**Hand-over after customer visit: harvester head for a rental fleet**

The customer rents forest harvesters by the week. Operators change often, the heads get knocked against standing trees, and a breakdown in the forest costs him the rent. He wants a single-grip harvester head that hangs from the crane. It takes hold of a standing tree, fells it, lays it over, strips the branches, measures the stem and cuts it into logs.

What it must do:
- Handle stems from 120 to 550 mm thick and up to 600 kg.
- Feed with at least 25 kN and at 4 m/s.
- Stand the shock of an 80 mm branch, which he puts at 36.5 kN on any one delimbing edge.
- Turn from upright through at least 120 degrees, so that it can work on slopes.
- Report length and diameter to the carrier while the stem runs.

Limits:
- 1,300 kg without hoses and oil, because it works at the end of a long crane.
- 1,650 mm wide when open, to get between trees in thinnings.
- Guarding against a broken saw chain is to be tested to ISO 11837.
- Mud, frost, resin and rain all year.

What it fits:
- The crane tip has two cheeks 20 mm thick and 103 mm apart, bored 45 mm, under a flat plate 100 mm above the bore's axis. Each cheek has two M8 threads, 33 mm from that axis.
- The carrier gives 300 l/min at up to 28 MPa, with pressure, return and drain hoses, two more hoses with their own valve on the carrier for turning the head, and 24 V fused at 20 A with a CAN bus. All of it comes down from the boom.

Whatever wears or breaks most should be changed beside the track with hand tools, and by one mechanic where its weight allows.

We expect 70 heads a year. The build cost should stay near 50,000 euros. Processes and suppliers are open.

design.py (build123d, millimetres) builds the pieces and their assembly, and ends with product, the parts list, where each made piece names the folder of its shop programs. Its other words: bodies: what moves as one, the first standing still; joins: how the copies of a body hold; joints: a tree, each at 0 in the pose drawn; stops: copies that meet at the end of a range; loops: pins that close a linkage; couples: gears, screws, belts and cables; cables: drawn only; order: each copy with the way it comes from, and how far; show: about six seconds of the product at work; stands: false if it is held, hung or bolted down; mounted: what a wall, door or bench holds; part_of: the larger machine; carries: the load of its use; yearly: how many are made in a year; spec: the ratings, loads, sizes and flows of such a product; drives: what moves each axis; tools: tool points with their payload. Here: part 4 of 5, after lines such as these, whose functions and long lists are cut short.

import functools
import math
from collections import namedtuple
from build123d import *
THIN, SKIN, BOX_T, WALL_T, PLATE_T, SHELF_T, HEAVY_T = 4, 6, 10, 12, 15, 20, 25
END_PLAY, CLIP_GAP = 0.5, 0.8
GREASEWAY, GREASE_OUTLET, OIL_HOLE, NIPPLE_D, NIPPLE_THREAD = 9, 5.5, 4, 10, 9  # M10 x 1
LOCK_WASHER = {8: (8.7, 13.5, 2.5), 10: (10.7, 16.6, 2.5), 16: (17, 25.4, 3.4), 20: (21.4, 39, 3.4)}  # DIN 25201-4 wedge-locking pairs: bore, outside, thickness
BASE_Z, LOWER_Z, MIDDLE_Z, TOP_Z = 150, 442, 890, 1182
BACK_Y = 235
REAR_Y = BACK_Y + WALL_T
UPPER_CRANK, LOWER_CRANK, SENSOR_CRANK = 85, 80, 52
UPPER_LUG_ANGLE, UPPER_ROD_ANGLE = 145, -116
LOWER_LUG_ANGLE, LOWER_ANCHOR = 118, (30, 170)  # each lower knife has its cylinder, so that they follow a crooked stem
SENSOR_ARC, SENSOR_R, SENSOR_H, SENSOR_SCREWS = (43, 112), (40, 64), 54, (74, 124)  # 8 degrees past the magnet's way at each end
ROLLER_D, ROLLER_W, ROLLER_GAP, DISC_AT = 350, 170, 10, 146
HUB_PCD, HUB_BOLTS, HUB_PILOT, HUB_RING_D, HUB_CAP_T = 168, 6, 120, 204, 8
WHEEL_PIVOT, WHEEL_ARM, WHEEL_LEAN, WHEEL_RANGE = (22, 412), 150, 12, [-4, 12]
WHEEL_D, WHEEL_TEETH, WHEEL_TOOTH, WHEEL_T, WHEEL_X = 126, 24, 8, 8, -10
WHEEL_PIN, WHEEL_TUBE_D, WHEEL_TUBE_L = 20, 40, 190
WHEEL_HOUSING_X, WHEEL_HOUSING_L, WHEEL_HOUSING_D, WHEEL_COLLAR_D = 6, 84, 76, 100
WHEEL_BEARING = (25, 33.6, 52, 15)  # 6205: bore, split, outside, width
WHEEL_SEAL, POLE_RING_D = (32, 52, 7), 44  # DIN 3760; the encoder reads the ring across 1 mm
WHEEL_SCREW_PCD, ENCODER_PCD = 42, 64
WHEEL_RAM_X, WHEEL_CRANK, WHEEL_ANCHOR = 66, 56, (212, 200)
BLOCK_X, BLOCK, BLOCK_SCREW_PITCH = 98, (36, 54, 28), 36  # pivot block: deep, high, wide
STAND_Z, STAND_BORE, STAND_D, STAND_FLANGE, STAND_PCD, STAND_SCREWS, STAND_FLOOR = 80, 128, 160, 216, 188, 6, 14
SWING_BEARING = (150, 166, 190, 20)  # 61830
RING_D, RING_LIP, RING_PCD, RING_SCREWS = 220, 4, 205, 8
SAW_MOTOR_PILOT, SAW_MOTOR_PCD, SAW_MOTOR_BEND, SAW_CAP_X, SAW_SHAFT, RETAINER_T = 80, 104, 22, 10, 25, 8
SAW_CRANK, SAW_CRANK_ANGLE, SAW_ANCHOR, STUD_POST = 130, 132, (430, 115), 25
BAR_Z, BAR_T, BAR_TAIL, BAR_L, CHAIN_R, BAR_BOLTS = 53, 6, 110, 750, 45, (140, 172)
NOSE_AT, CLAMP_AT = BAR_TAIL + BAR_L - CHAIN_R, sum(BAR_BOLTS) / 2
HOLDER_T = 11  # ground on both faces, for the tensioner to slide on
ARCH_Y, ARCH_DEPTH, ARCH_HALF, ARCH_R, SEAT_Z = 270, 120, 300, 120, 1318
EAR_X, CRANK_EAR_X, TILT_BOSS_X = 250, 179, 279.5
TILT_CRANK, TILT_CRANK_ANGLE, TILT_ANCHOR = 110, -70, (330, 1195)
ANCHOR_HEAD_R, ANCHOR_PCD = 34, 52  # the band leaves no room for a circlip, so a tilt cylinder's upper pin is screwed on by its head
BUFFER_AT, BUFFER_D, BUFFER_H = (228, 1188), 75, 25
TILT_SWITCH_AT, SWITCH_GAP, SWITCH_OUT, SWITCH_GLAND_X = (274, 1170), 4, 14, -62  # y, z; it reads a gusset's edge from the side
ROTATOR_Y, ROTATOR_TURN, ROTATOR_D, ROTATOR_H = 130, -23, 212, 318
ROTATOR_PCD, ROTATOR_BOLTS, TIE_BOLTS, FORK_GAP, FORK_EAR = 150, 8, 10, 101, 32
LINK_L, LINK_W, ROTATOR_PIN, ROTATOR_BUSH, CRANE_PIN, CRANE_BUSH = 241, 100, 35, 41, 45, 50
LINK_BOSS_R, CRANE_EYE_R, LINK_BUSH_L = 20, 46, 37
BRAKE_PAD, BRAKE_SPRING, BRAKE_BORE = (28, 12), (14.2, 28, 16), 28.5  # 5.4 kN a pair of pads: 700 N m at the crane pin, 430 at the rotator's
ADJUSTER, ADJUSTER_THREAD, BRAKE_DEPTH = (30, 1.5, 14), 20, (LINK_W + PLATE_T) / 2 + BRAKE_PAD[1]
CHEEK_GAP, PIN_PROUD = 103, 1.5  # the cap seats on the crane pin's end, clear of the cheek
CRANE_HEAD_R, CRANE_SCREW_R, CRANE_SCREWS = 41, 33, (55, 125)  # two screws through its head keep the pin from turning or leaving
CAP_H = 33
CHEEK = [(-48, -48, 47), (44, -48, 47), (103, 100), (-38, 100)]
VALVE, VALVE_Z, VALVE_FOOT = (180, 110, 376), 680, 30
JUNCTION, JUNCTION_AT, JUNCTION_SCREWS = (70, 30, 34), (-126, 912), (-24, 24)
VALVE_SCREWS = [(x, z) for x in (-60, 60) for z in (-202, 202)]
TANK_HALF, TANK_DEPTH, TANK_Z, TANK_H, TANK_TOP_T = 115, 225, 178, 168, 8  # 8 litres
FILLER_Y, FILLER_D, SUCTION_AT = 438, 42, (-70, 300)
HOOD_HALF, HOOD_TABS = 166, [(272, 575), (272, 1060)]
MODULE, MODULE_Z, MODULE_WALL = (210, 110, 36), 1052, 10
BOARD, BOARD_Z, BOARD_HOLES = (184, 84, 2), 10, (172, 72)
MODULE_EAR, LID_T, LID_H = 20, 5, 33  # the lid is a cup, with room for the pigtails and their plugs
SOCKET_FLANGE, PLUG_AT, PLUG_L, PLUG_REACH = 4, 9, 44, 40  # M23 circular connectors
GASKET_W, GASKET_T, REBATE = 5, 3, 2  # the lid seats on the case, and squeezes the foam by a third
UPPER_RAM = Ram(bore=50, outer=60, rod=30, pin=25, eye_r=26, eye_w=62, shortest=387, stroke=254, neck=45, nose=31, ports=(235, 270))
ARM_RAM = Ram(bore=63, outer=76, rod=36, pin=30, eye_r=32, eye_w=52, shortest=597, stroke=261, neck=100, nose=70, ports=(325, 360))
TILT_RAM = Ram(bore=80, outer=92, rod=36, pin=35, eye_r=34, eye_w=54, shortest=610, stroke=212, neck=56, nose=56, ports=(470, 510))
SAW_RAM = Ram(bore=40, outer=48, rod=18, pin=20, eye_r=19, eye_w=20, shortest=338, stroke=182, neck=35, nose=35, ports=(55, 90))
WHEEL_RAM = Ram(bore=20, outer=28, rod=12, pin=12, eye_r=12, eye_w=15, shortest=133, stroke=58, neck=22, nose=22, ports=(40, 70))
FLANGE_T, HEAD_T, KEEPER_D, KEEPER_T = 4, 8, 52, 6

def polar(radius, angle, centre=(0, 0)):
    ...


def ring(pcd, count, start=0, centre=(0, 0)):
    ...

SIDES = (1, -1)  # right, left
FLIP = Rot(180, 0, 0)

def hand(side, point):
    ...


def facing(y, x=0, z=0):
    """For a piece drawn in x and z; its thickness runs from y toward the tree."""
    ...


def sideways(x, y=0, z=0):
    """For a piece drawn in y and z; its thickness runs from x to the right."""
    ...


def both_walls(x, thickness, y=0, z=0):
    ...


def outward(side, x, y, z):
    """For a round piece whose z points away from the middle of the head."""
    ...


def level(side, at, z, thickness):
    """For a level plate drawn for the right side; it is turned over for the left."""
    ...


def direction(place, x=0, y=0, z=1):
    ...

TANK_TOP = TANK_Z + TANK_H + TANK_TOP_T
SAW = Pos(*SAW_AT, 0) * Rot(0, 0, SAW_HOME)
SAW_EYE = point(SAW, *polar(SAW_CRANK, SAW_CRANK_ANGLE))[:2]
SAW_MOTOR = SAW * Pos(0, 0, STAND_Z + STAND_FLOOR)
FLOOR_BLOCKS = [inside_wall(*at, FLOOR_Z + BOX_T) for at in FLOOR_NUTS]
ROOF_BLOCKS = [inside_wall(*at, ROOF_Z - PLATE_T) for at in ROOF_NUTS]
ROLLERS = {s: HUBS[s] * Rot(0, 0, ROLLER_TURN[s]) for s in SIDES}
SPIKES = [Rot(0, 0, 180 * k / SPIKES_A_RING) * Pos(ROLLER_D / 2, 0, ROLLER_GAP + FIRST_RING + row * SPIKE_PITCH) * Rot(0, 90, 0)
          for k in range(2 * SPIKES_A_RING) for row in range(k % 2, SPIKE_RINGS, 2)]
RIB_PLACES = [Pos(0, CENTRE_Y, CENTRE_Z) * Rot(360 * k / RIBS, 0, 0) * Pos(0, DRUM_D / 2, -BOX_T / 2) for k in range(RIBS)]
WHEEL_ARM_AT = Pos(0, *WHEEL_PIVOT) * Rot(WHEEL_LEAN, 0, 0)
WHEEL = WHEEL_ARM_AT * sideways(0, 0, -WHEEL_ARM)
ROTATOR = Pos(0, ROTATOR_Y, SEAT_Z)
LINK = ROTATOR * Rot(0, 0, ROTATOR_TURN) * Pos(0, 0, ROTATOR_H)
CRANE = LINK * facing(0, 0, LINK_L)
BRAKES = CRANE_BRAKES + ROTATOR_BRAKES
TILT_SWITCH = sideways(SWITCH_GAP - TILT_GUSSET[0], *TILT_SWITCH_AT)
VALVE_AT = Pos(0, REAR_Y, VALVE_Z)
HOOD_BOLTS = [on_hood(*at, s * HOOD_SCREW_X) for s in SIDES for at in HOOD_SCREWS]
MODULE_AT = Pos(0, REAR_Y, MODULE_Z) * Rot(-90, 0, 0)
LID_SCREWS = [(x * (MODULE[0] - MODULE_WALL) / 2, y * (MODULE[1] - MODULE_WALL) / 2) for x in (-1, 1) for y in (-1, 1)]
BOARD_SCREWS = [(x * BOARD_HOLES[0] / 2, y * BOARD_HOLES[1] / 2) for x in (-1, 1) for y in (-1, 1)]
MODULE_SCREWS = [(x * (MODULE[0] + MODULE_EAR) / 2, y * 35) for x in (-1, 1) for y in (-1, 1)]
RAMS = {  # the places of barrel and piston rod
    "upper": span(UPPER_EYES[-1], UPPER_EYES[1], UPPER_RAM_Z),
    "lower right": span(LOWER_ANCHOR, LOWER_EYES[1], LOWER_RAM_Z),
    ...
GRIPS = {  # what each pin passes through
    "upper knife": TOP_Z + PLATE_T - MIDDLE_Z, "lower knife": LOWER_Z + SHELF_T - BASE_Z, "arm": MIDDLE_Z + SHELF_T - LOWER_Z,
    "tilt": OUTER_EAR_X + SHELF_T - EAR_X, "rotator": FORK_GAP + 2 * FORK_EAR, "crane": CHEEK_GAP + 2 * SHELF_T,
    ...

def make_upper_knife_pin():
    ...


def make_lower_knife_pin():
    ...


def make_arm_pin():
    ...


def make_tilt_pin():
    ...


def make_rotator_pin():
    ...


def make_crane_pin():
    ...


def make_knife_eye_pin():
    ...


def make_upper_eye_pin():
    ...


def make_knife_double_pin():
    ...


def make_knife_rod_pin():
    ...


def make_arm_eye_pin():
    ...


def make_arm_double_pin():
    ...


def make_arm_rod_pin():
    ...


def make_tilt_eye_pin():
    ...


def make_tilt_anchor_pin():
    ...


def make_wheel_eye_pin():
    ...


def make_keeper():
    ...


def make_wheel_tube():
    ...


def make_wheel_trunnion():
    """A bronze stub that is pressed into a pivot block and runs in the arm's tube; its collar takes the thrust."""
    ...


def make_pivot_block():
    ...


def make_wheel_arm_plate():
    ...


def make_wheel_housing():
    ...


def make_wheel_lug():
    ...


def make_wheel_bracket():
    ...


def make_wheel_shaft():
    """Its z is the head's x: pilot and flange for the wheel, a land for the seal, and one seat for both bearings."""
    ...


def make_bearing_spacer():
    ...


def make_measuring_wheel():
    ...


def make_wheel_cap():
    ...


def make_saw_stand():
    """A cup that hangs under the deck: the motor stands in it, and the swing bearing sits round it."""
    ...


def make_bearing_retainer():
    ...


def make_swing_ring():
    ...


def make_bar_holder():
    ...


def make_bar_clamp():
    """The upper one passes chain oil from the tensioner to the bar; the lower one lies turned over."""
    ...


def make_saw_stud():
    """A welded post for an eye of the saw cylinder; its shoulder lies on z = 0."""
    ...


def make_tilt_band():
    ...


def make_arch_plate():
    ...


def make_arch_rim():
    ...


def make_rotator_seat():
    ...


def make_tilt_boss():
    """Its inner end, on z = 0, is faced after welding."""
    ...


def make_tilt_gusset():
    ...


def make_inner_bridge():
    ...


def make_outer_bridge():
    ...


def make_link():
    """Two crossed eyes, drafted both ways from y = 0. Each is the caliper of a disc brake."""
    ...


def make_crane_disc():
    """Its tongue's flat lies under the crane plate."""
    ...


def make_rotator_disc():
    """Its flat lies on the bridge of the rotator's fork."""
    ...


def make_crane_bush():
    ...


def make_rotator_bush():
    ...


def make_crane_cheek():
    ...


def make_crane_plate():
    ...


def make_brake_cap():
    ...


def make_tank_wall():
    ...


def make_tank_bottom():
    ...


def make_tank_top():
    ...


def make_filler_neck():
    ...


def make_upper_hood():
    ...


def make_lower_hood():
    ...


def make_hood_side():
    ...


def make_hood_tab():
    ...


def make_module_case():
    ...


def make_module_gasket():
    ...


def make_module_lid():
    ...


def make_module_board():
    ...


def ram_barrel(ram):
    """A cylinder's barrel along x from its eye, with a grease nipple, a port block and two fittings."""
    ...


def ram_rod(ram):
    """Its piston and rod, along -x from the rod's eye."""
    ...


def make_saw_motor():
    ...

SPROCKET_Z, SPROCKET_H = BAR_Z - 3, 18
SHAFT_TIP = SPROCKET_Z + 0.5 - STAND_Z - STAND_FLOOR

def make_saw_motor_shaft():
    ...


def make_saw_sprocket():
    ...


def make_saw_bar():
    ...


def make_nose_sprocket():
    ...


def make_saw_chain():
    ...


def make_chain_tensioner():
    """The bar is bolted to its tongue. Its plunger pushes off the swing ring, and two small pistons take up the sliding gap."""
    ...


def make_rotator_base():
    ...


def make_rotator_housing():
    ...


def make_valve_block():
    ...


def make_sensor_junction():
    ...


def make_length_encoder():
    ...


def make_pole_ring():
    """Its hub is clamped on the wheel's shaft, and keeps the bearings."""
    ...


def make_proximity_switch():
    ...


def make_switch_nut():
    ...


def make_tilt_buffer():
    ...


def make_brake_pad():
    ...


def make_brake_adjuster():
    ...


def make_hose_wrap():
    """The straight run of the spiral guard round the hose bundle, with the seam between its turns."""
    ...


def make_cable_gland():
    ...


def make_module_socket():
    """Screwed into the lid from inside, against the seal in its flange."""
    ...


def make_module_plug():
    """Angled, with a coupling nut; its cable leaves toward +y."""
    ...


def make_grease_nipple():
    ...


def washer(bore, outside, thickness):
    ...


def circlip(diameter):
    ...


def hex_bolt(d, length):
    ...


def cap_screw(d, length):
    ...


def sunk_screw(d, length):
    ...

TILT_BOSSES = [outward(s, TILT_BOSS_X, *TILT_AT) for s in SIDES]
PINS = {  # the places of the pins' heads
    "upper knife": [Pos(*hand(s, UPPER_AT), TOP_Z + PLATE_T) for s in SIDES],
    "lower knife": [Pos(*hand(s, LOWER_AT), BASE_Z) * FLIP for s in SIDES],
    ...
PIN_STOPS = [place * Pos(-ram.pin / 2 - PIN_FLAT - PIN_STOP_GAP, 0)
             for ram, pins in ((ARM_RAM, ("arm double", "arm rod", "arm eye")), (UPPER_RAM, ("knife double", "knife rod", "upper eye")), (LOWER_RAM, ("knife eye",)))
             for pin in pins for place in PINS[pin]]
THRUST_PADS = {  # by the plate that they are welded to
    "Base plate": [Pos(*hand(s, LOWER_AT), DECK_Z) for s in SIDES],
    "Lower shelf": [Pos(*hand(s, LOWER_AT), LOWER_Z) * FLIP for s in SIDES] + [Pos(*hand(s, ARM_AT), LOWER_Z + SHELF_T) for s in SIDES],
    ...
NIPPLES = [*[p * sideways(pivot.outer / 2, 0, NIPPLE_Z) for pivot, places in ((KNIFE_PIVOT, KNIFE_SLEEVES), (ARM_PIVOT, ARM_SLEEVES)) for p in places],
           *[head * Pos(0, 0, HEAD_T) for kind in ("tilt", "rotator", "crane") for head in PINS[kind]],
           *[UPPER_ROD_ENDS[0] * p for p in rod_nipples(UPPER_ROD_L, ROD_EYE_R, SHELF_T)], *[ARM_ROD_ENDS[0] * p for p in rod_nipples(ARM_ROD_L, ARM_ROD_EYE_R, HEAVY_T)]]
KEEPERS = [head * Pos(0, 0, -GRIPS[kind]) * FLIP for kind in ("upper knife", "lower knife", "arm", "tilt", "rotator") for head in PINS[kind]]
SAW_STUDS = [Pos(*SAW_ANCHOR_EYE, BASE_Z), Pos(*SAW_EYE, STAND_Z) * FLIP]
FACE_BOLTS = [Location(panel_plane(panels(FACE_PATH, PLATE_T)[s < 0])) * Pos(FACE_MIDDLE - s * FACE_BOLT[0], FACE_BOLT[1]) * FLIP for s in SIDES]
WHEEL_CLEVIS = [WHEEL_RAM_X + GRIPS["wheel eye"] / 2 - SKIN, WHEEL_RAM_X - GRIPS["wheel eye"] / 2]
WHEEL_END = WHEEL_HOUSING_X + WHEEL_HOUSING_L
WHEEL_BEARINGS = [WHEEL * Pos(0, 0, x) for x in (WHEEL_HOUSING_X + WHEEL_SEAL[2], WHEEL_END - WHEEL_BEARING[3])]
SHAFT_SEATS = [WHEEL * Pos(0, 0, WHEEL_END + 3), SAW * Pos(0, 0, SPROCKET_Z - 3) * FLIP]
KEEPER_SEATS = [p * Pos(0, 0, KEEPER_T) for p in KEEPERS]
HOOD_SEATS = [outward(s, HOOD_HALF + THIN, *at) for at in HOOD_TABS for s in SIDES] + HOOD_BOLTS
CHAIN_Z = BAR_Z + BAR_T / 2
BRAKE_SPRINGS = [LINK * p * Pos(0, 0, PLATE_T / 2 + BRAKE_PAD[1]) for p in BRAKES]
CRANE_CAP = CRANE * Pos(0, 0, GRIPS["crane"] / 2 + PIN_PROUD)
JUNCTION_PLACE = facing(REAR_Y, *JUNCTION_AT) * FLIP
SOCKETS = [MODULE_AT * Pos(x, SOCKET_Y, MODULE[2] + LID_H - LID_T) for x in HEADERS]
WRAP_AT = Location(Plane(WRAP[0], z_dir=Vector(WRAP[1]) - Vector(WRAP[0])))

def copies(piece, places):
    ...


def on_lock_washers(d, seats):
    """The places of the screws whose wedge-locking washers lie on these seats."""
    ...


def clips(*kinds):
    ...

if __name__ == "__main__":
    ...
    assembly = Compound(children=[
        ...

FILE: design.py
        *copies(make_pivot_block(), [outward(s, BLOCK_X, *WHEEL_PIVOT) for s in SIDES]),  # Pivot block
        *copies(make_wheel_trunnion(), [outward(s, BLOCK_X, *WHEEL_PIVOT) for s in SIDES]),  # Wheel trunnion
        *copies(cap_screw(8, 45), [facing(WHEEL_PIVOT[0] - BLOCK[0] / 2, s * (BLOCK_X + BLOCK[2] / 2), WHEEL_PIVOT[1] + k * BLOCK_SCREW_PITCH / 2) for s in SIDES for k in SIDES]),  # Block screw
        WHEEL_ARM_AT * sideways(-WHEEL_TUBE_L / 2) * make_wheel_tube(),  # Wheel tube-1
        WHEEL_ARM_AT * facing(SHELF_T / 2) * make_wheel_arm_plate(),  # Wheel arm plate-1
        WHEEL * Pos(0, 0, WHEEL_HOUSING_X) * make_wheel_housing(),  # Wheel housing-1
        *copies(make_wheel_lug(), [WHEEL * Pos(0, 0, x) * Rot(0, 0, -90) for x in WHEEL_CLEVIS]),  # Wheel lug
        *copies(make_wheel_bracket(), [sideways(x, *WHEEL_ANCHOR) for x in WHEEL_CLEVIS]),  # Wheel bracket
        RAMS["wheel"][0] * ram_barrel(WHEEL_RAM),  # Wheel cylinder-1
        RAMS["wheel"][1] * ram_rod(WHEEL_RAM),  # Wheel piston-1
        *copies(washer(WHEEL_BEARING[1] + 0.04, *WHEEL_BEARING[2:]), WHEEL_BEARINGS),  # Wheel bearing outer
        *copies(washer(*WHEEL_BEARING[:2], WHEEL_BEARING[3]), WHEEL_BEARINGS),  # Wheel bearing inner
        WHEEL_BEARINGS[0] * Pos(0, 0, WHEEL_BEARING[3]) * make_bearing_spacer(),  # Bearing spacer-1
        WHEEL * make_wheel_shaft(),  # Wheel shaft-1
        WHEEL * Pos(0, 0, WHEEL_X) * make_measuring_wheel(),  # Measuring wheel-1
        WHEEL * Pos(0, 0, WHEEL_X) * FLIP * make_wheel_cap(),  # Wheel cap-1
        *copies(cap_screw(6, 45), [WHEEL * Pos(x, y, WHEEL_X - 30) * FLIP for x, y in ring(WHEEL_SCREW_PCD, 3)]),  # Wheel screw
        WHEEL * Pos(0, 0, WHEEL_HOUSING_X) * washer(*WHEEL_SEAL),  # Wheel seal-1
        WHEEL * Pos(0, 0, WHEEL_END) * make_pole_ring(),  # Pole ring-1
        SAW * Pos(0, 0, SPROCKET_Z) * FLIP * washer(8.4, 32, 3),  # Shaft washer-1
        *copies(washer(*LOCK_WASHER[8]), SHAFT_SEATS),  # Shaft lock washer
        *copies(hex_bolt(8, 16), on_lock_washers(8, SHAFT_SEATS)),  # Shaft bolt
        WHEEL * Pos(0, 0, WHEEL_END) * make_length_encoder(),  # Length encoder-1
        *copies(cap_screw(5, 16), [WHEEL * Pos(x, y, WHEEL_END + 6) for x, y in ring(ENCODER_PCD, 3)]),  # Encoder screw

        SAW * Pos(0, 0, STAND_Z) * make_saw_stand(),  # Saw stand-1
        *copies(sunk_screw(10, 30), [SAW * Pos(x, y, BASE_Z - WALL_T) * FLIP for x, y in ring(STAND_PCD, STAND_SCREWS)]),  # Stand screw
        SAW_MOTOR * make_saw_motor(),  # Saw motor-1
        SAW_MOTOR * make_saw_motor_shaft(),  # Saw motor shaft-1
        SAW * Pos(0, 0, STAND_Z) * washer(*SWING_BEARING[:2], SWING_BEARING[3]),  # Swing bearing inner-1
        SAW * Pos(0, 0, STAND_Z) * washer(SWING_BEARING[1] + 0.04, *SWING_BEARING[2:]),  # Swing bearing outer-1
        SAW * Pos(0, 0, STAND_Z - RETAINER_T) * make_bearing_retainer(),  # Bearing retainer-1
        *copies(sunk_screw(8, 40), [SAW * Pos(x, y, STAND_Z - RETAINER_T) * FLIP for x, y in ring(SAW_MOTOR_PCD, 4, 45)]),  # Saw motor screw
        SAW * Pos(0, 0, STAND_Z) * make_swing_ring(),  # Swing ring-1
        SAW * Pos(0, 0, STAND_Z - HOLDER_T) * make_bar_holder(),  # Bar holder-1
        *copies(cap_screw(6, 20), [SAW * Pos(x, y, STAND_Z - HOLDER_T) * FLIP for x, y in ring(RING_PCD, RING_SCREWS, 180 / RING_SCREWS)]),  # Ring screw
        *copies(make_saw_stud(), SAW_STUDS),  # Saw stud
        RAMS["saw"][0] * ram_barrel(SAW_RAM),  # Saw cylinder-1
        RAMS["saw"][1] * ram_rod(SAW_RAM),  # Saw piston-1
        *copies(make_bar_clamp(), [SAW * Pos(0, 0, BAR_Z + BAR_T), SAW * Pos(0, 0, BAR_Z) * FLIP]),  # Bar clamp
        *copies(hex_bolt(12, 45), [SAW * Pos(x, 0, BAR_Z - BOX_T) * FLIP for x in BAR_BOLTS]),  # Bar bolt
        SAW * Pos(0, 0, STAND_Z - HOLDER_T) * make_chain_tensioner(),  # Chain tensioner-1
        SAW * Pos(0, 0, BAR_Z) * make_saw_bar(),  # Saw bar-1
        SAW * Pos(NOSE_AT, 0, CHAIN_Z) * make_nose_sprocket(),  # Nose sprocket-1
        SAW * Pos(0, 0, SPROCKET_Z) * make_saw_sprocket(),  # Saw sprocket-1
        SAW * Pos(0, 0, CHAIN_Z) * make_saw_chain(),  # Saw chain-1
        *copies(make_proximity_switch(), [Pos(*SAW_EYE, BASE_Z - 17) * FLIP, TILT_SWITCH * FLIP]),  # Proximity switch
        *copies(make_switch_nut(), [Pos(*SAW_EYE, BASE_Z) * FLIP, TILT_SWITCH * Pos(0, 0, SWITCH_OUT + WALL_T)]),  # Switch nut
        facing(BACK_Y, SWITCH_GLAND_X, TILT_SWITCH_AT[1]) * make_cable_gland(),  # Cable gland-1

        facing(ARCH_Y + ARCH_DEPTH) * make_tilt_band(),  # Tilt band-1
        *copies(make_arch_plate(), [facing(ARCH_Y + WALL_T), facing(ARCH_Y + ARCH_DEPTH)]),  # Arch plate
        facing(ARCH_Y + ARCH_DEPTH - WALL_T) * make_arch_rim(),  # Arch rim-1
        ROTATOR * Pos(0, 0, -2 * PLATE_T) * make_rotator_seat(),  # Rotator seat-1
        *copies(make_tilt_boss(), TILT_BOSSES),  # Tilt boss
        *copies(make_tilt_gusset(), [facing(y) * level(s, (0, 0), 0, WALL_T) for y in (ARCH_Y + WALL_T, ARCH_Y + ARCH_DEPTH) for s in SIDES]),  # Tilt gusset
        *copies(make_inner_bridge(), both_walls(CRANK_EAR_X, PLATE_T, *TILT_ANCHOR)),  # Inner bridge
        *copies(make_outer_bridge(), both_walls(EAR_X, SHELF_T, *TILT_ANCHOR)),  # Outer bridge
        *copies(ram_barrel(TILT_RAM), [RAMS["right tilt"][0], RAMS["left tilt"][0]]),  # Tilt cylinder
        *copies(ram_rod(TILT_RAM), [RAMS["right tilt"][1], RAMS["left tilt"][1]]),  # Tilt piston
        *copies(make_tilt_buffer(), [facing(REAR_Y, *hand(s, BUFFER_AT)) * FLIP for s in SIDES]),  # Tilt buffer

        ROTATOR * make_rotator_base(),  # Rotator base-1
        ROTATOR * Rot(0, 0, ROTATOR_TURN) * make_rotator_housing(),  # Rotator housing-1
        *copies(hex_bolt(16, 55), [ROTATOR * Pos(x, y, -2 * PLATE_T) * FLIP for x, y in ring(ROTATOR_PCD, ROTATOR_BOLTS)]),  # Rotator bolt
        LINK * make_link(),  # Link-1
        *copies(make_rotator_bush(), [LINK * outward(s, LINK_W / 2 - LINK_BUSH_L, 0, 0) for s in SIDES]),  # Rotator bush
        *copies(make_crane_bush(), [CRANE * p * Pos(0, 0, LINK_W / 2 - LINK_BUSH_L) for p in (Pos(), FLIP)]),  # Crane bush
        *copies(make_brake_pad(), [LINK * p * turn * Pos(0, 0, PLATE_T / 2) for turn in (FLIP, Pos()) for p in BRAKES]),  # Brake pad
        *copies(washer(*BRAKE_SPRING), BRAKE_SPRINGS),  # Brake spring
        *copies(make_brake_adjuster(), [p * Pos(0, 0, BRAKE_SPRING[2] + ADJUSTER[2]) for p in BRAKE_SPRINGS]),  # Brake adjuster
        CRANE * Pos(0, 0, -PLATE_T / 2) * make_crane_disc(),  # Crane disc-1
        LINK * sideways(-PLATE_T / 2) * make_rotator_disc(),  # Rotator disc-1
        *copies(make_crane_cheek(), [CRANE * Pos(0, 0, z) for z in (CHEEK_GAP / 2, -GRIPS["crane"] / 2)]),  # Crane cheek
        LINK * Pos(33, 0, LINK_L + CHEEK[-1][1]) * make_crane_plate(),  # Crane plate-1
        *copies(make_crane_pin(), PINS["crane"]),  # Crane pin
        *copies(cap_screw(8, 25), [PINS["crane"][0] * Pos(*polar(CRANE_SCREW_R, -angle), HEAD_T) for angle in CRANE_SCREWS]),  # Link screw
        CRANE_CAP * make_brake_cap(),  # Brake cap-1
        CRANE_CAP * Pos(0, 0, CAP_H) * washer(*LOCK_WASHER[20]),  # Lock washer-1
        CRANE_CAP * Pos(0, 0, CAP_H + LOCK_WASHER[20][2]) * hex_bolt(20, 60),  # Brake bolt-1
        WRAP_AT * make_hose_wrap(),  # Hose wrap-1

        *copies(make_upper_knife_pin(), PINS["upper knife"]),  # Upper knife pin
        *copies(make_lower_knife_pin(), PINS["lower knife"]),  # Lower knife pin
        *copies(make_arm_pin(), PINS["arm"]),  # Arm pin
        *copies(make_tilt_pin(), PINS["tilt"]),  # Tilt pin
        *copies(make_rotator_pin(), PINS["rotator"]),  # Rotator pin
        *copies(make_grease_nipple(), NIPPLES),  # Grease nipple
        *copies(make_keeper(), KEEPERS),  # Keeper
        *copies(washer(*LOCK_WASHER[16]), KEEPER_SEATS),  # Keeper lock washer
        *copies(hex_bolt(16, 30), on_lock_washers(16, KEEPER_SEATS)),  # Keeper bolt
        *copies(make_knife_eye_pin(), PINS["knife eye"]),  # Knife eye pin
        *copies(make_upper_eye_pin(), PINS["upper eye"]),  # Upper eye pin
        *copies(make_knife_double_pin(), PINS["knife double"]),  # Knife double pin
        *copies(make_knife_rod_pin(), PINS["knife rod"]),  # Knife rod pin
        *copies(make_arm_eye_pin(), PINS["arm eye"]),  # Arm eye pin
        *copies(make_arm_double_pin(), PINS["arm double"]),  # Arm double pin
        *copies(make_arm_rod_pin(), PINS["arm rod"]),  # Arm rod pin
        *copies(make_tilt_eye_pin(), PINS["tilt eye"]),  # Tilt eye pin
        *copies(make_tilt_anchor_pin(), PINS["tilt anchor"]),  # Tilt anchor pin
        *copies(cap_screw(8, 20), [p * Pos(x, y, HEAD_T) for p in PINS["tilt anchor"] for x, y in ring(ANCHOR_PCD, 2, 90)]),  # Anchor screw
        *copies(make_wheel_eye_pin(), PINS["wheel eye"]),  # Wheel eye pin
        *copies(circlip(UPPER_RAM.pin), clips("knife eye", "upper eye", "knife double", "knife rod")),  # Knife circlip
        *copies(circlip(SAW_RAM.pin), [p * Pos(0, 0, -STUD_POST - SAW_RAM.eye_w - CLIP_GAP - 0.05) for p in SAW_STUDS]),  # Saw circlip
        *copies(circlip(ARM_RAM.pin), clips("arm eye", "arm double", "arm rod")),  # Arm circlip
        *copies(circlip(TILT_RAM.pin), clips("tilt eye")),  # Tilt circlip
        *copies(circlip(WHEEL_RAM.pin), clips("wheel eye")),  # Wheel circlip

        VALVE_AT * make_valve_block(),  # Valve block-1
        *copies(cap_screw(12, 45), [VALVE_AT * facing(VALVE_FOOT + 3, x, z) * FLIP for x, z in VALVE_SCREWS]),  # Valve screw
        *copies(make_tank_wall(), [level(s, (0, 0), TANK_Z, TANK_H) for s in SIDES]),  # Tank wall
        Pos(0, 0, TANK_Z - THIN) * make_tank_bottom(),  # Tank bottom-1
        Pos(0, 0, TANK_Z + TANK_H) * make_tank_top(),  # Tank top-1
        Pos(0, FILLER_Y, TANK_TOP) * make_filler_neck(),  # Filler neck-1
        Pos(0, FILLER_Y, TANK_TOP + 20) * hex_bolt(30, 16),  # Filler plug-1
        Pos(*SUCTION_AT, TANK_TOP) * make_cable_gland(),  # Suction gland-1
        sideways(0) * make_upper_hood(),  # Upper hood-1
        sideways(0) * make_lower_hood(),  # Lower hood-1
        *copies(make_hood_side(), both_walls(HOOD_HALF, THIN)),  # Hood side
        *copies(make_hood_tab(), [p for at in HOOD_TABS for p in both_walls(HOOD_HALF - WALL_T, WALL_T, *at)]),  # Hood tab
        *copies(washer(*LOCK_WASHER[10]), HOOD_SEATS),  # Hood lock washer
        *copies(hex_bolt(10, 16), on_lock_washers(10, HOOD_SEATS)),  # Hood bolt
        MODULE_AT * make_module_case(),  # Module case-1
        MODULE_AT * Pos(0, 0, BOARD_Z) * make_module_board(),  # Module board-1
        MODULE_AT * Pos(0, 0, MODULE[2] - REBATE) * make_module_gasket(),  # Module gasket-1
        MODULE_AT * Pos(0, 0, MODULE[2]) * make_module_lid(),  # Module lid-1
        *copies(cap_screw(3, 6), [MODULE_AT * Pos(x, y, BOARD_Z + BOARD[2]) for x, y in BOARD_SCREWS]),  # Board screw
        *copies(cap_screw(4, 40), [MODULE_AT * Pos(x, y, MODULE[2] + LID_H) for x, y in LID_SCREWS]),  # Lid screw
        *copies(cap_screw(6, 16), [MODULE_AT * Pos(x, y, SKIN) for x, y in MODULE_SCREWS]),  # Module screw
        JUNCTION_PLACE * make_sensor_junction(),  # Sensor junction-1
        *copies(cap_screw(6, 45), [JUNCTION_PLACE * Pos(x, 0, JUNCTION[2]) for x in JUNCTION_SCREWS]),  # Junction screw
        *copies(make_module_socket(), SOCKETS),  # Module socket
        *copies(make_module_plug(), [p * Pos(0, 0, PLUG_AT) for p in SOCKETS]),  # Module plug
    ])


# ======== Product
def n(name, *numbers):
    """The names of copies: n("Pin") is Pin-1, n("Pin", 2) Pin-2, n("Pin", 1, 4) Pin-1 to Pin-4."""
    return [f"{name}-{k}" for k in range((numbers or [1])[0], (numbers or [1])[-1] + 1)]


def first(*names):
    return [f"{name}-1" for name in names]


def made(material, finish, *names):
    return {name: {"folder": name.lower().replace(" ", "_"), "material": material, "finish": finish} for name in names}


def unit(title, finish, material="steel", **grams):
    """The parts of one bought unit."""
    return {name.replace("_", " "): {"bought": title, "finish": finish, "material": material, "grams": mass} for name, mass in grams.items()}


def tapped(d, pitch, holes, start, end):
    return [{"male": False, "d": d, "pitch": pitch, "from": [x, y, start], "to": [x, y, end]} for x, y in holes]


UP, DOWN, FRONT, BACK, RIGHT, LEFT = [0, 0, 1], [0, 0, -1], [0, -1, 0], [0, 1, 0], [1, 0, 0], [-1, 0, 0]
S355, WEAR, ALLOY, BRONZE = "structural steel S355", "wear steel 450 HB", "alloy steel 42CrMo4", "phosphor bronze"
GREY, LIGHT, DARK, BLACK, YELLOW = "#74767c paint", "#9a9da4 paint", "#33373f paint", "#1d1e22 paint", "#e6b712 paint"

PIECES = {
    **made(S355, GREY, "Base plate", "Lower shelf", "Middle shelf", "Top shelf", "Shelf doubler", "Thrust pad", "Saw wall", "Saw skirt", "Saw front",
           "Shelf lip", "Sensor guard", "Saw roof", "Saw floor", "Nut block", "Chain catcher", "Pivot tab", "Wheel bracket", "Keeper",
           "Arm sleeve", "Arm bottom", "Arm web", "Arm cover", "Pivot block", "Wheel tube",
           "Wheel arm plate", "Wheel lug", "Saw stand", "Bearing retainer", "Swing ring", "Bar clamp"),
    **made(S355, DARK, "Back wall", "Lower wall", "Roller wall", "Upper wall", "Tilt ear", "Outer ear", "Crank ear", "Inner tie", "Outer tie", "Motor plate",
           "Roller guard", "Centre drum", "Tilt band", "Arch plate", "Arch rim", "Rotator seat", "Tilt boss", "Tilt gusset", "Inner bridge", "Outer bridge",
           "Ear rib", "Ear gusset", "Anchor plate", "Motor pad", "Tank wall", "Tank bottom", "Tank top", "Filler neck",
           "Upper hood", "Lower hood", "Hood side", "Hood tab", "Switch tab", "Pin stop"),
    **made(S355, LIGHT, "Sensor lug", "Roller shell", "Roller disc", "Hub ring", "Hub cap", "Wheel housing", "Wheel cap"),
    **made(S355, "#555966 paint", "Crane cheek", "Crane plate", "Brake cap"),
    **made(WEAR, "#555966 paint", "Crane disc", "Rotator disc"),
    **made("cast steel", "#555966 paint", "Link"),
    **made(ALLOY, LIGHT, "Top knife", "Upper right blade", "Upper left blade", "Lower right blade", "Lower left blade", "Knife sleeve"),
    **made(ALLOY, DARK, "Centre hub"),
    **made(ALLOY, GREY, "Saw stud"),
    **made(WEAR, LIGHT, "Upper right web", "Upper left web", "Lower right web", "Lower left web", "Knife gusset", "Heel gusset", "Upper lug", "Lower lug",
           "Bell crank", "Centre rib"),
    **made(WEAR, GREY, "Face plate", "Wear pad", "Floor runner", "Upper rod", "Arm rod", "Right arm top", "Left arm top", "Arm lug", "Bar holder", "Measuring wheel"),
    **made("bolt steel 23MnB4", "#b4b7bd paint", "Spike"),
    **made(ALLOY, "zinc steel", "Upper knife pin", "Lower knife pin", "Arm pin", "Tilt pin", "Rotator pin", "Crane pin", "Knife eye pin", "Upper eye pin",
           "Knife double pin", "Knife rod pin", "Arm eye pin", "Arm double pin", "Arm rod pin", "Tilt eye pin", "Tilt anchor pin", "Wheel eye pin", "Wheel shaft"),
    **made(S355, "zinc steel", "Bearing spacer"),
    **made(BRONZE, "bronze", "Knife bush", "Arm bush", "Crane bush", "Rotator bush", "Wheel trunnion"),
    **made("aluminium 6061-T6", "aluminium", "Module case", "Module lid"),
    **made("foam", "black rubber", "Module gasket"),  # closed-cell
    **made("FR4", "green plastic", "Module board"),
    **unit("hydraulic vane motor (rotator) 2200 Nm 100 kN", "#6a6665 paint", Rotator_housing=40000, Rotator_base=17000),
    **unit("hydraulic radial-piston motor 630 cm3 28 MPa", BLACK, Arm_motor=36000, Arm_motor_shaft=11000),
    **unit("hydraulic orbital motor 315 cm3 28 MPa", BLACK, Frame_motor=19200, Frame_motor_shaft=1800),
    **unit("hydraulic bent-axis saw motor 19 cm3 45 kW", BLACK, Saw_motor=9000, Saw_motor_shaft=540),
    **unit("hydraulic cylinder 50/30 x 254, bushed and greased eyes", BLACK, Upper_cylinder=4200, Upper_piston=2800),
    **unit("hydraulic cylinder 55/28 x 123, bushed and greased eyes", BLACK, Lower_cylinder=2700, Lower_piston=1600),
    **unit("hydraulic cylinder 63/36 x 261, bushed and greased eyes", BLACK, Arm_cylinder=9000, Arm_piston=5500),
    **unit("hydraulic cylinder 80/36 x 212, bushed and greased eyes", BLACK, Tilt_cylinder=10500, Tilt_piston=5900),
    **unit("hydraulic cylinder 40/18 x 182, bushed and greased eyes", BLACK, Saw_cylinder=1900, Saw_piston=850),
    **unit("hydraulic cylinder 20/12 x 58, bushed and greased eyes", BLACK, Wheel_cylinder=450, Wheel_piston=160),
    **unit("harvester saw bar 750 mm, 0.404 inch, with nose sprocket", YELLOW, Saw_bar=3100, Nose_sprocket=80),
    **unit("saw chain 0.404 inch, 2.0 mm gauge", "blackened steel", Saw_chain=650),
    **unit("rim sprocket 0.404 inch, 14 teeth", "blackened steel", Saw_sprocket=550),
    **unit("hydraulic chain tensioner 2 MPa", "zinc steel", Chain_tensioner=1300),
    **unit("sealed ball bearing 61830", "steel", Swing_bearing_inner=550, Swing_bearing_outer=800),
    **unit("hydraulic valve block 28 MPa 300 l/min, 16 solenoids 24 V 20 W, with chain oil pump", "#4a4d52 paint", Valve_block=58000),
    **unit("Hall arc position sensor 5 V 0.1 W", "black plastic", "PA6-GF30", Diameter_sensor=180),
    **unit("magnetic two-channel length encoder 5 V 0.2 W", "black plastic", "aluminium", Length_encoder=160),
    **unit("inductive proximity switch M18 x 1, 24 V 0.3 W", "steel", "stainless steel", Proximity_switch=60),
    **unit("lock nut M18 x 1, 24 across flats", "steel", "stainless steel", Switch_nut=8),
    **unit("sealed sensor junction box, 5 x M12", "black plastic", "PA6-GF30", Sensor_junction=110),
    **unit("sealed M23 panel socket with pigtail, M25 x 1.5, keyed inserts of 12, 19 and 6 poles", "steel", "brass C360", Module_socket=60),
    **unit("sealed M23 angled plug, keyed inserts of 12, 19 and 6 poles", "steel", "brass C360", Module_plug=130),
    **unit("rubber buffer 75 x 25 with M12 stud", "black rubber", "rubber NR", Tilt_buffer=220),
    **unit("oblong rubber grommet 166 x 56 for a 12 mm wall", "black rubber", "rubber NBR", Wall_grommet=40),
    **unit("spiral hose guard 96", "#e6b712 plastic", "HDPE", Hose_wrap=550),
    **unit("sintered friction pad 28 x 12", "bronze", "sintered bronze", Brake_pad=48),
    **unit("stack of 5 x 2 disc springs DIN 2093 A28, 18.3 free", "blackened steel", "spring steel", Brake_spring=54),
    **unit("hexagon socket plug M30 x 1.5 x 14 with locking patch", "zinc steel", Brake_adjuster=65),
    **unit("wedge-locking washer pair M20, 21.4 x 39 x 3.4", "zinc steel", Lock_washer=20),
    **unit("wedge-locking washer pair M16, 17 x 25.4 x 3.4", "zinc steel", Keeper_lock_washer=7, Hub_lock_washer=7),
    **unit("wedge-locking washer pair M10, 10.7 x 16.6 x 2.5", "zinc steel", Hood_lock_washer=2.3),
    **unit("wedge-locking washer pair M8, 8.7 x 13.5 x 2.5", "zinc steel", Shaft_lock_washer=1.5),
    **unit("magnetic pole ring 44, 64 poles, on a steel hub", "blackened steel", Pole_ring=50),
    **unit("shaft seal DIN 3760 AS 32 x 52 x 7", "black rubber", "rubber NBR", Wheel_seal=15),
    **unit("rubber grommet 18 for a 20 mm wall", "black rubber", "rubber NBR", Deck_grommet=6),
    **unit("filler plug M30 x 2 with breather", "zinc steel", Filler_plug=190),
    **unit("hardened steel bush 25 x 30 x 20 with grease holes", "blackened steel", Upper_rod_bush=33),
    **unit("hardened steel bush 30 x 36 x 25 with grease holes", "blackened steel", Arm_rod_bush=60),
    **unit("grease nipple DIN 71412 A M10 x 1", "zinc steel", Grease_nipple=7),
    **unit("washer 8.4 x 32 x 3", "zinc steel", Shaft_washer=18),
    **{name: {"bought": f"circlip DIN 471 {d}", "finish": "blackened steel", "material": "spring steel", "grams": round(d * d / 300, 1), "flexible": True}
       for name, d in (("Knife circlip", 25), ("Saw circlip", 20), ("Arm circlip", 30), ("Tilt circlip", 35), ("Wheel circlip", 12))},
    **{name: {"bought": size} for name, size in {
        "Face bolt": "ISO4017 M20x45", "Face nut": "ISO7040 M20", "Face washer": "ISO7089 M20", "Floor screw": "ISO10642 M10x25", "Roof screw": "ISO10642 M10x25", "Sensor screw": "ISO4762 M6x25",
        "Sensor magnet": "MAGNET 12x12", "Arm motor screw": "ISO4762 M16x40", "Hub bolt": "ISO4017 M16x45", "Hub screw": "ISO4762 M16x30",
        "Frame motor screw": "ISO4762 M12x35", "Block screw": "ISO4762 M8x45", "Wheel screw": "ISO4762 M6x45", "Shaft bolt": "ISO4017 M8x16",
        "Encoder screw": "ISO4762 M5x16", "Wheel bearing inner": "BEARING 6205", "Wheel bearing outer": "BEARING 6205", "Stand screw": "ISO10642 M10x30",
        "Saw motor screw": "ISO10642 M8x40", "Ring screw": "ISO4762 M6x20", "Bar bolt": "ISO4017 M12x45", "Rotator bolt": "ISO4017 M16x55",
        "Link screw": "ISO4762 M8x25", "Brake bolt": "ISO4017 M20x60", "Keeper bolt": "ISO4017 M16x30", "Valve screw": "ISO4762 M12x45",
        "Hood bolt": "ISO4017 M10x16", "Board screw": "ISO4762 M3x6", "Lid screw": "ISO4762 M4x40", "Module screw": "ISO4762 M6x16",
        "Knife screw": "ISO4762 M16x55", "Knife dowel": "ISO2338 8x24", "Anchor screw": "ISO4762 M8x20",
        "Junction screw": "ISO4762 M6x45", "Cable gland": "GLAND M16", "Suction gland": "GLAND M16"}.items()},
}
for name in ("Upper piston", "Lower piston", "Arm piston", "Tilt piston", "Saw piston", "Wheel piston"):
    PIECES[name]["finish"] = "chrome"
PIECES["Rotator base"]["threads"] = tapped(16, 2, ring(ROTATOR_PCD, ROTATOR_BOLTS), 0, 32)
PIECES["Arm motor shaft"]["threads"] = tapped(16, 2, ring(HUB_PCD, HUB_BOLTS), DISC_AT, 120) + tapped(16, 2, [(0, 0)], DISC_AT + BOX_T + THIN, 120)
PIECES["Saw motor"]["threads"] = tapped(8, 1.25, ring(SAW_MOTOR_PCD, 4, 45), 0, 21)
PIECES["Saw motor shaft"]["threads"] = tapped(8, 1.25, [(0, 0)], SHAFT_TIP, SHAFT_TIP + 20)
PIECES["Diameter sensor"]["threads"] = tapped(6, 1, [polar(SENSOR_CRANK, a - SENSOR_ARC[0] - SENSOR_ARC[1] / 2) for a in SENSOR_SCREWS], 0, -14)
PIECES["Module plug"]["threads"] = tapped(23, 1, [(0, 0)], 0, 10)
PIECES["Module socket"]["threads"] = [{"male": True, "d": d, "pitch": pitch, "from": [0, 0, start], "to": [0, 0, end]}
                                      for d, pitch, start, end in ((25, 1.5, 0, LID_T + 2), (23, 1, LID_T + 2, PLUG_AT + 10))]
PIECES["Switch nut"]["threads"] = tapped(18, 1, [(0, 0)], 0, THIN)
PIECES["Chain tensioner"]["threads"] = tapped(12, 1.75, [(x, 0) for x in BAR_BOLTS], 0, 26)
for name, d, pitch, length in (("Proximity switch", 18, 1, 55), ("Tilt buffer", 12, 1.75, WALL_T), ("Filler plug", 30, 2, 16), ("Grease nipple", NIPPLE_D, 1, 5.5),
                               ("Brake adjuster", *ADJUSTER)):
    PIECES[name]["threads"] = [{"male": True, "d": d, "pitch": pitch, "from": [0, 0, 0], "to": [0, 0, -length]}]


# ---- Order of assembly
def put(names, way=None, travel=400):
    return {"put": names, "from": way, "travel": travel} if way else {"put": names}


def group(name, *steps):
    return {"group": name, "steps": list(steps)}


def members(*steps):
    return [c for s in steps for c in (members(*s["steps"]) if "group" in s else s["put"]) if c[0] != "@"]


def out(side):
    return [side, 0, 0]


def nipple(k):
    return put(n("Grease nipple", k), direction(NIPPLES[k - 1]), 40)


def pin_stop(k):
    return put(n("Pin stop", k), direction(PIN_STOPS[k - 1], 1, 0, 0), 80)


def knife_group(k, name, lugs, rings=(), extra=()):
    """The knife on sleeve k: lugs, web and blade are welded on, then the bushes are pressed in."""
    return group(name.lower() + " knife", put(n("Knife sleeve", k)), *rings, *[put(names, [*polar(1, angle), 0], 150) for names, angle in lugs], put(n(name + " web"), UP),
                 put(n(name + " blade"), UP), *extra, put(n("Knife bush", 2 * k - 1), UP, 60), put(n("Knife bush", 2 * k), DOWN, 60), nipple(k))


def rod_group(name, k):
    return group(name.lower(), put(n(name)), put(n(name + " bush", 1, 2), UP, 40), nipple(k), nipple(k + 1))


def arm_group(k, name, stops):
    side = SIDES[k - 1]
    return group(name.lower() + " arm", put(n("Arm sleeve", k)), put(n("Arm bottom", k), DOWN), put(n("Arm lug", 2 * k - 1), UP), put(n("Arm web", k), FRONT),
                 put(n("Arm cover", k), out(side)), put(n(name + " arm top"), UP), put(n("Arm lug", 2 * k), UP), put(stops, UP), put(n("Motor plate", k), FRONT),
                 put(n("Roller guard", k), out(side)), put(n("Arm bush", 2 * k - 1), UP, 80), put(n("Arm bush", 2 * k), DOWN, 80), nipple(4 + k))

def roller_group(k, name):
    roller, rows = ROLLERS[SIDES[k - 1]], {}
    for i, spike in enumerate(SPIKES, 1 + (k - 1) * len(SPIKES)):
        rows.setdefault(tuple(round(v, 6) for v in direction(roller * spike)), []).append(f"Spike-{i}")
    return group(name, put(n("Roller shell", k)), put(n("Roller disc", k), FRONT, 60), *[put(row, list(way), 40) for way, row in rows.items()])


FRAME = [put(n("Base plate")), put(n("Back wall"), UP), put(n("Lower wall", 1, 2), UP), put(n("Wheel bracket", 1, 2), UP), put(n("Pivot tab", 1, 2), UP),
         put(n("Anchor plate", 1, 2) + n("Ear rib", 1, 2), UP), put(n("Pin stop", 9, 10), FRONT), put(n("Lower shelf"), FRONT), put(n("Ear gusset", 1, 2), UP),
         put(n("Roller wall", 1, 2), FRONT), put(n("Middle shelf"), FRONT), put(n("Shelf doubler", 1, 2), FRONT),
         put(n("Upper wall", 1, 2), FRONT), put(n("Face plate"), FRONT), put(n("Shelf lip", 1, 2), FRONT), put(n("Sensor guard", 1, 2), UP), put(n("Top shelf"), UP),
         put(n("Tilt ear", 1, 2) + n("Outer ear", 1, 2) + n("Crank ear", 1, 2) + n("Hood tab", 1, 4) + n("Switch tab"), BACK), put(n("Inner tie", 1, 2) + n("Outer tie", 1, 2), BACK),
         *[put(n("Thrust pad", k), direction(p), 20) for k, p in enumerate(sum(THRUST_PADS.values(), []), 1)], put(n("Motor pad", 1), RIGHT, 20), put(n("Motor pad", 2), LEFT, 20),
         put(n("Tank wall"), BACK), put(n("Tank wall", 2), BACK), put(first("Tank bottom", "Tank top"), BACK),
         put(n("Filler neck"), UP), put(n("Saw stud"), DOWN), put(n("Saw skirt"), DOWN), put(n("Saw wall"), DOWN), put(n("Saw front"), FRONT),
         put(n("Wear pad"), FRONT), put(n("Nut block", 1, 5), DOWN), put(n("Nut block", 6, 8), UP, 100)]
KNIVES = [
    knife_group(1, "Upper right", [(n("Upper lug", 1, 2) + n("Sensor lug", 1), UPPER_LUG_ANGLE)], [put(n("Knife gusset", 1), DOWN)], [pin_stop(4), put(n("Sensor magnet", 1), UP)]),
    knife_group(2, "Upper left", [(n("Upper lug", 3), UPPER_ROD_ANGLE), (n("Sensor lug", 2), 180 - UPPER_LUG_ANGLE)],
                [put(n("Knife gusset", 2) + n("Bell crank"), DOWN)], [pin_stop(5), pin_stop(6), put(n("Sensor magnet", 2), UP)]),
    knife_group(3, "Lower right", [(n("Lower lug", 1, 2), LOWER_LUG_ANGLE)], [put(n("Heel gusset", 1), UP)], [pin_stop(7)]),
    knife_group(4, "Lower left", [(n("Lower lug", 3, 4), 180 - LOWER_LUG_ANGLE)], [put(n("Heel gusset", 2), UP)], [pin_stop(8)])]
ARMS = [arm_group(1, "Right", n("Pin stop")), arm_group(2, "Left", n("Pin stop", 2, 3))]
RODS = [rod_group("Upper rod", 11), rod_group("Arm rod", 13)]
ARM_ROLLERS = [roller_group(1, "right roller"), roller_group(2, "left roller")]
CENTRE_ROLLER = group("centre roller", put(n("Centre drum")), put(n("Centre hub", 1), RIGHT, 80), put(n("Centre hub", 2), LEFT, 80),
                      *[put(n("Centre rib", k), direction(p, 0, 1, 0), 50) for k, p in enumerate(RIB_PLACES, 1)])
WHEEL_ARM_WELDED = [put(n("Wheel arm plate")), put(n("Wheel tube"), direction(WHEEL_ARM_AT), 60), put(n("Wheel housing"), direction(WHEEL_ARM_AT, z=-1), 120),
                    put(n("Wheel lug", 1, 2), direction(WHEEL_ARM_AT, z=-1), 80)]
MEASURING_ARM = group("measuring arm", *WHEEL_ARM_WELDED, put(first("Wheel bearing outer", "Wheel bearing inner"), LEFT, 120), put(n("Bearing spacer"), RIGHT, 120),
                      put(n("Wheel bearing outer", 2) + n("Wheel bearing inner", 2), RIGHT, 60), put(n("Wheel seal"), LEFT, 120), put(n("Wheel shaft"), LEFT, 200), put(n("Pole ring"), RIGHT, 60),
                      put(n("Shaft lock washer"), RIGHT, 60), put(n("Shaft bolt"), RIGHT, 60),
                      put(n("Measuring wheel"), LEFT, 120), put(n("Wheel cap"), LEFT, 120), put(n("Wheel screw", 1, 3), LEFT, 120),
                      put(n("Length encoder"), RIGHT, 60), put(n("Encoder screw", 1, 3), RIGHT, 60),
                      *[put(n(name, k), out(s), 80) for k, s in enumerate(SIDES, 1) for name in ("Wheel trunnion", "Pivot block")])
TILT_FRAME = group("tilt frame", put(n("Tilt band")), put(n("Rotator seat"), DOWN, 800), put(n("Tilt boss", 1), RIGHT, 100), put(n("Tilt boss", 2), LEFT, 100),
                   put(n("Tilt gusset", 1, 2), BACK), put(n("Inner bridge", 1, 2) + n("Outer bridge", 1, 2), BACK), put(n("Tilt gusset", 3, 4), BACK),
                   put(n("Arch plate", 1), BACK), put(n("Arch rim"), BACK), put(n("Arch plate", 2), BACK), put(n("Arm bush", 5), LEFT, 80), put(n("Arm bush", 6), RIGHT, 80),
                   put(first("Rotator base", "Rotator housing"), UP), put(n("Rotator bolt", 1, ROTATOR_BOLTS), DOWN, 800))
CRANE_AXIS, FORK_AXIS = direction(CRANE), direction(LINK, 1, 0, 0)
AGAINST_CRANE_AXIS, AGAINST_FORK_AXIS = direction(CRANE, z=-1), direction(LINK, -1, 0, 0)
LINK_GROUP = group("link", put(n("Link")), put(n("Rotator bush", 1), FORK_AXIS, 60), put(n("Rotator bush", 2), AGAINST_FORK_AXIS, 60),
                   put(n("Crane bush", 1), CRANE_AXIS, 60), put(n("Crane bush", 2), AGAINST_CRANE_AXIS, 60), put(n("Brake pad", 1, 3), CRANE_AXIS, 90), put(n("Brake pad", 4, 5), FORK_AXIS, 90))
MODULE_GROUP = group("module", put(n("Module case")), put(n("Module board"), BACK, 90), put(n("Board screw", 1, 4), BACK, 90), put(n("Module gasket"), BACK, 30),
                     group("module lid", put(n("Module lid")), put(n("Module socket", 1, 3), FRONT, 40)), put(["@module lid"], BACK, 30), put(n("Lid screw", 1, 4), BACK, 30))


def fit(built, way, travel=700):
    return [built, put(["@" + built["group"]], way, travel)]


def lead(names, *moves):
    """Put in along several straight moves, given from its place outward."""
    return {"put": names, "path": [list(move) for move in moves]}


def keep(k, way, then, lift=3):
    return [lead(n(name, k), Vector(*way) * travel, then) for name, travel in (("Keeper", lift), ("Keeper lock washer", 3), ("Keeper bolt", 31))]


def each_side(steps):
    return [step for k, side in enumerate(SIDES, 1) for step in steps(k, side)]


SAW_SWING_GROUP = group("saw swing", put(n("Bar holder")), put(n("Saw stud", 2), UP, 30),
                        *fit(group("swing ring", put(n("Swing ring")), put(first("Swing bearing inner", "Swing bearing outer"), DOWN, 40)), UP, 80),
                        put(n("Ring screw", 1, RING_SCREWS), DOWN), put(first("Saw cylinder", "Saw piston"), UP, 60), put(n("Saw circlip", 2), UP, 20))
FORWARD, BACKWARD = (0, -700, 0), (0, 500, 0)
HOOD_FIXING = ("Hood lock washer", "Hood bolt")
ORDER = [
    *FRAME, *[put(n(name, k), direction(p), 60) for k, p in enumerate(FACE_BOLTS, 1) for name in ("Face washer", "Face bolt")],
    *each_side(lambda k, s: [lead(n("Face nut", k), direction(FACE_BOLTS[k - 1], z=-30), (s * 500, 0, 0))]), put(n("Wall grommet", 1, 2), BACK, 40),
    put(n("Cable gland"), FRONT), put(n("Deck grommet"), DOWN, 40),
    # upper knives and top knife
    *fit(RODS[0], LEFT, 800), put(first("Upper cylinder", "Upper piston"), RIGHT, 800), *fit(KNIVES[0], RIGHT), *fit(KNIVES[1], LEFT),
    *each_side(lambda k, s: [put(n("Upper knife pin", k), UP), *keep(k, DOWN, (0, 90, 0))]), put(first("Knife double pin", "Upper eye pin"), UP),
    lead(n("Knife rod pin"), (0, 0, 60), (-300, 0, 0)), lead(n("Knife circlip", 5), (0, 0, -8), (0, 80, 0), (-300, 0, 0)),
    lead(n("Knife circlip", 6), (0, 0, -8), (0, 80, 0), (300, 0, 0)), lead(n("Knife circlip", 7), (0, 0, -8), (-300, 0, 0)),
    *each_side(lambda k, s: [lead(n("Diameter sensor", k), (0, 60, 0), (s * 300, 0, 0))]), put(n("Sensor screw", 1, 4), UP),
    put(n("Knife dowel", 1, 2), UP, 40), put(n("Top knife"), UP), put(n("Knife screw", 1, 3), UP),
    # lower knives
    *each_side(lambda k, s: [put(n("Lower cylinder", k) + n("Lower piston", k), direction(RAMS[("lower right", "lower left")[k - 1]][0], 1, 0, 0), 600),
                             lead(n("Knife eye pin", k + 2), (0, 0, -90), FORWARD), lead(n("Knife circlip", k + 2), (0, 0, 5.5), FORWARD)]),
    *fit(KNIVES[2], RIGHT), KNIVES[3], lead(["@lower left knife"], (-220, 0, 0), (0, 0, 150), (-400, 0, 0)),
    *each_side(lambda k, s: [put(n("Lower knife pin", k), DOWN), *keep(2 + k, UP, FORWARD, lift=SKIN + 1),
                             lead(n("Knife eye pin", k), (0, 0, -90), (s * 105, 0, 0), (0, 0, 110), (s * 400, 0, 0)), lead(n("Knife circlip", k), (0, 0, 5.5), (s * 500, 0, 0))]),
    put(n("Saw roof"), LEFT), put(n("Roof screw", 1, len(ROOF_BLOCKS)), UP, 1000),
    # measuring wheel and centre roller
    lead(first("Wheel cylinder", "Wheel piston"), (0, 0, 5), FORWARD), lead(n("Wheel eye pin", 1), (38, 0, 0), FORWARD), lead(n("Wheel circlip", 1), (-30, 0, 0), FORWARD),
    *fit(MEASURING_ARM, FRONT), put(n("Block screw", 1, 4), FRONT), lead(n("Wheel eye pin", 2), (38, 0, 0), FORWARD), lead(n("Wheel circlip", 2), (-6, 0, 0), FORWARD),
    *fit(CENTRE_ROLLER, FRONT),
    *each_side(lambda k, s: [put(n("Frame motor", k) + n("Frame motor shaft", k), out(s)), put(n("Frame motor screw", 4 * k - 3, 4 * k), out(s))]),
    # roller arms
    *fit(RODS[1], LEFT, 900), put(first("Arm cylinder", "Arm piston"), RIGHT, 900), *fit(ARMS[0], RIGHT), *fit(ARMS[1], LEFT), put(n("Arm pin", 1, 2), UP, 900),
    *each_side(lambda k, s: [*keep(4 + k, DOWN, (s * 500, 0, 0)), lead(n(("Arm double pin", "Arm eye pin")[k - 1]), (0, 0, 210), (s * 400, 0, 0)),
                             lead(n("Arm circlip", 3 - k), (0, 0, -20), (s * 600, 0, 0))]),
    lead(n("Arm rod pin"), (0, 0, 70), FORWARD), lead(n("Arm circlip", 3), (0, 0, -8), (-112, 0, 0), (0, 0, -90), FORWARD),
    *each_side(lambda k, s: [put(n("Arm motor", k) + n("Arm motor shaft", k), FRONT), put(n("Arm motor screw", 8 * k - 7, 8 * k), FRONT), *fit(ARM_ROLLERS[k - 1], FRONT),
                             put(n("Hub ring", k), FRONT), put(n("Hub cap", k), FRONT), put(n("Hub lock washer", k), FRONT),
                             put(n("Hub bolt", 6 * k - 5, 6 * k) + n("Hub screw", k), FRONT)]),
    # saw
    put(n("Proximity switch"), DOWN), put(n("Switch nut"), DOWN),
    *fit(group("saw drive", put(n("Saw stand")), put(first("Saw motor", "Saw motor shaft"), UP, 150)), DOWN),
    put(n("Stand screw", 1, STAND_SCREWS), DOWN), *fit(SAW_SWING_GROUP, DOWN), put(n("Saw circlip", 1), DOWN),
    put(n("Bearing retainer"), DOWN), put(n("Saw motor screw", 1, 4), DOWN),
    put(n("Saw sprocket"), DOWN), put(n("Shaft washer"), DOWN), put(n("Shaft lock washer", 2), DOWN), put(n("Shaft bolt", 2), DOWN),
    lead(n("Chain tensioner"), (0, 0, HOLDER_T + 1), direction(SAW, 0, -400, 0)), put(n("Bar clamp", 1), DOWN), put(first("Saw bar", "Nose sprocket"), DOWN), put(n("Bar clamp", 2), DOWN),
    put(n("Bar bolt", 1, 2), DOWN), {"put": n("Saw chain"), "in_place": "wound"},
    *fit(group("saw floor", put(n("Saw floor")), put(n("Chain catcher"), UP, 50), put(n("Floor runner", 1, 2), DOWN, 50)), DOWN), put(n("Floor screw", 1, len(FLOOR_BLOCKS)), DOWN),
    # tilt frame, rotator and link
    put(n("Tilt buffer", 1, 2), BACK), put(n("Proximity switch", 2), RIGHT, 80), put(n("Switch nut", 2), RIGHT, 80), *fit(TILT_FRAME, BACK),
    *each_side(lambda k, s: [lead(n("Tilt pin", k), (-s * 116, 0, 0), BACKWARD), *keep(6 + k, out(s), BACKWARD), nipple(6 + k),
                             lead(n("Tilt cylinder", k) + n("Tilt piston", k), (0, 0, -80), BACKWARD),
                             lead(n("Tilt anchor pin", k) + n("Tilt eye pin", k), (-s * 140, 0, 0), (0, 0, 25), BACKWARD),
                             lead(n("Anchor screw", 2 * k - 1, 2 * k), (-s * 140, 0, 0), BACKWARD), lead(n("Tilt circlip", k), (s * 6, 0, 0), BACKWARD)]),
    put(n("Rotator disc"), UP), *fit(LINK_GROUP, UP), put(n("Rotator pin"), FORK_AXIS), *keep(9, AGAINST_FORK_AXIS, (-300, 0, 0)), nipple(9),
    put(n("Crane disc"), UP), *fit(group("crane tip", put(n("Crane plate")), put(n("Crane cheek", 1, 2), DOWN, 60)), UP),
    put(n("Crane pin"), AGAINST_CRANE_AXIS), put(n("Link screw", 1, 2), AGAINST_CRANE_AXIS), nipple(10),
    *[put(n(name), CRANE_AXIS) for name in ("Brake cap", "Lock washer", "Brake bolt")],
    *[put(names, direction(p), 80) for k, p in enumerate(BRAKE_SPRINGS, 1) for names in (n("Brake pad", k + len(BRAKES)), n("Brake spring", k), n("Brake adjuster", k))],
    # valves, module and hood
    lead(n("Suction gland"), (0, 0, 12), BACKWARD), put(n("Valve block"), BACK), put(n("Valve screw", 1, 4), BACK), *fit(MODULE_GROUP, BACK), put(n("Module screw", 1, 4), BACK),
    put(n("Sensor junction"), BACK), put(n("Junction screw", 1, 2), BACK),
    put(n("Module plug", 1, 3), BACK),
    *each_side(lambda k, s: fit(group(f"hood side {k}", put(n("Hood side", k)), put(n("Nut block", 4 * k + 5, 4 * k + 8), out(-s), 50)), BACK)),
    *each_side(lambda k, s: [step for name in HOOD_FIXING for step in (lead(n(name, k), (s * 17, 0, 0), (0, 0, 87), (0, -80, 0), (s * 600, 0, 0)),
                                                                       lead(n(name, k + 2), (s * 75, 0, 0), (0, -140, 0), (0, 0, 20), (s * 400, 0, 0)))]),
    put(first("Upper hood", "Lower hood"), BACK), *[put(n(name, k), direction(p), 60) for k, p in enumerate(HOOD_BOLTS, 5) for name in HOOD_FIXING],
    lead(n("Filler plug"), (0, 0, 18), BACKWARD), put(n("Hose wrap"), direction(WRAP_AT, z=-1), 100),
]

# ---- Bodies: the crane tip stands still, and the frame takes what no other body has
RAM_COPIES = {"upper": ("Upper", 1), "lower right": ("Lower", 1), "lower left": ("Lower", 2), "arm": ("Arm", 1), "saw": ("Saw", 1), "wheel": ("Wheel", 1),
              "right tilt": ("Tilt", 1), "left tilt": ("Tilt", 2)}
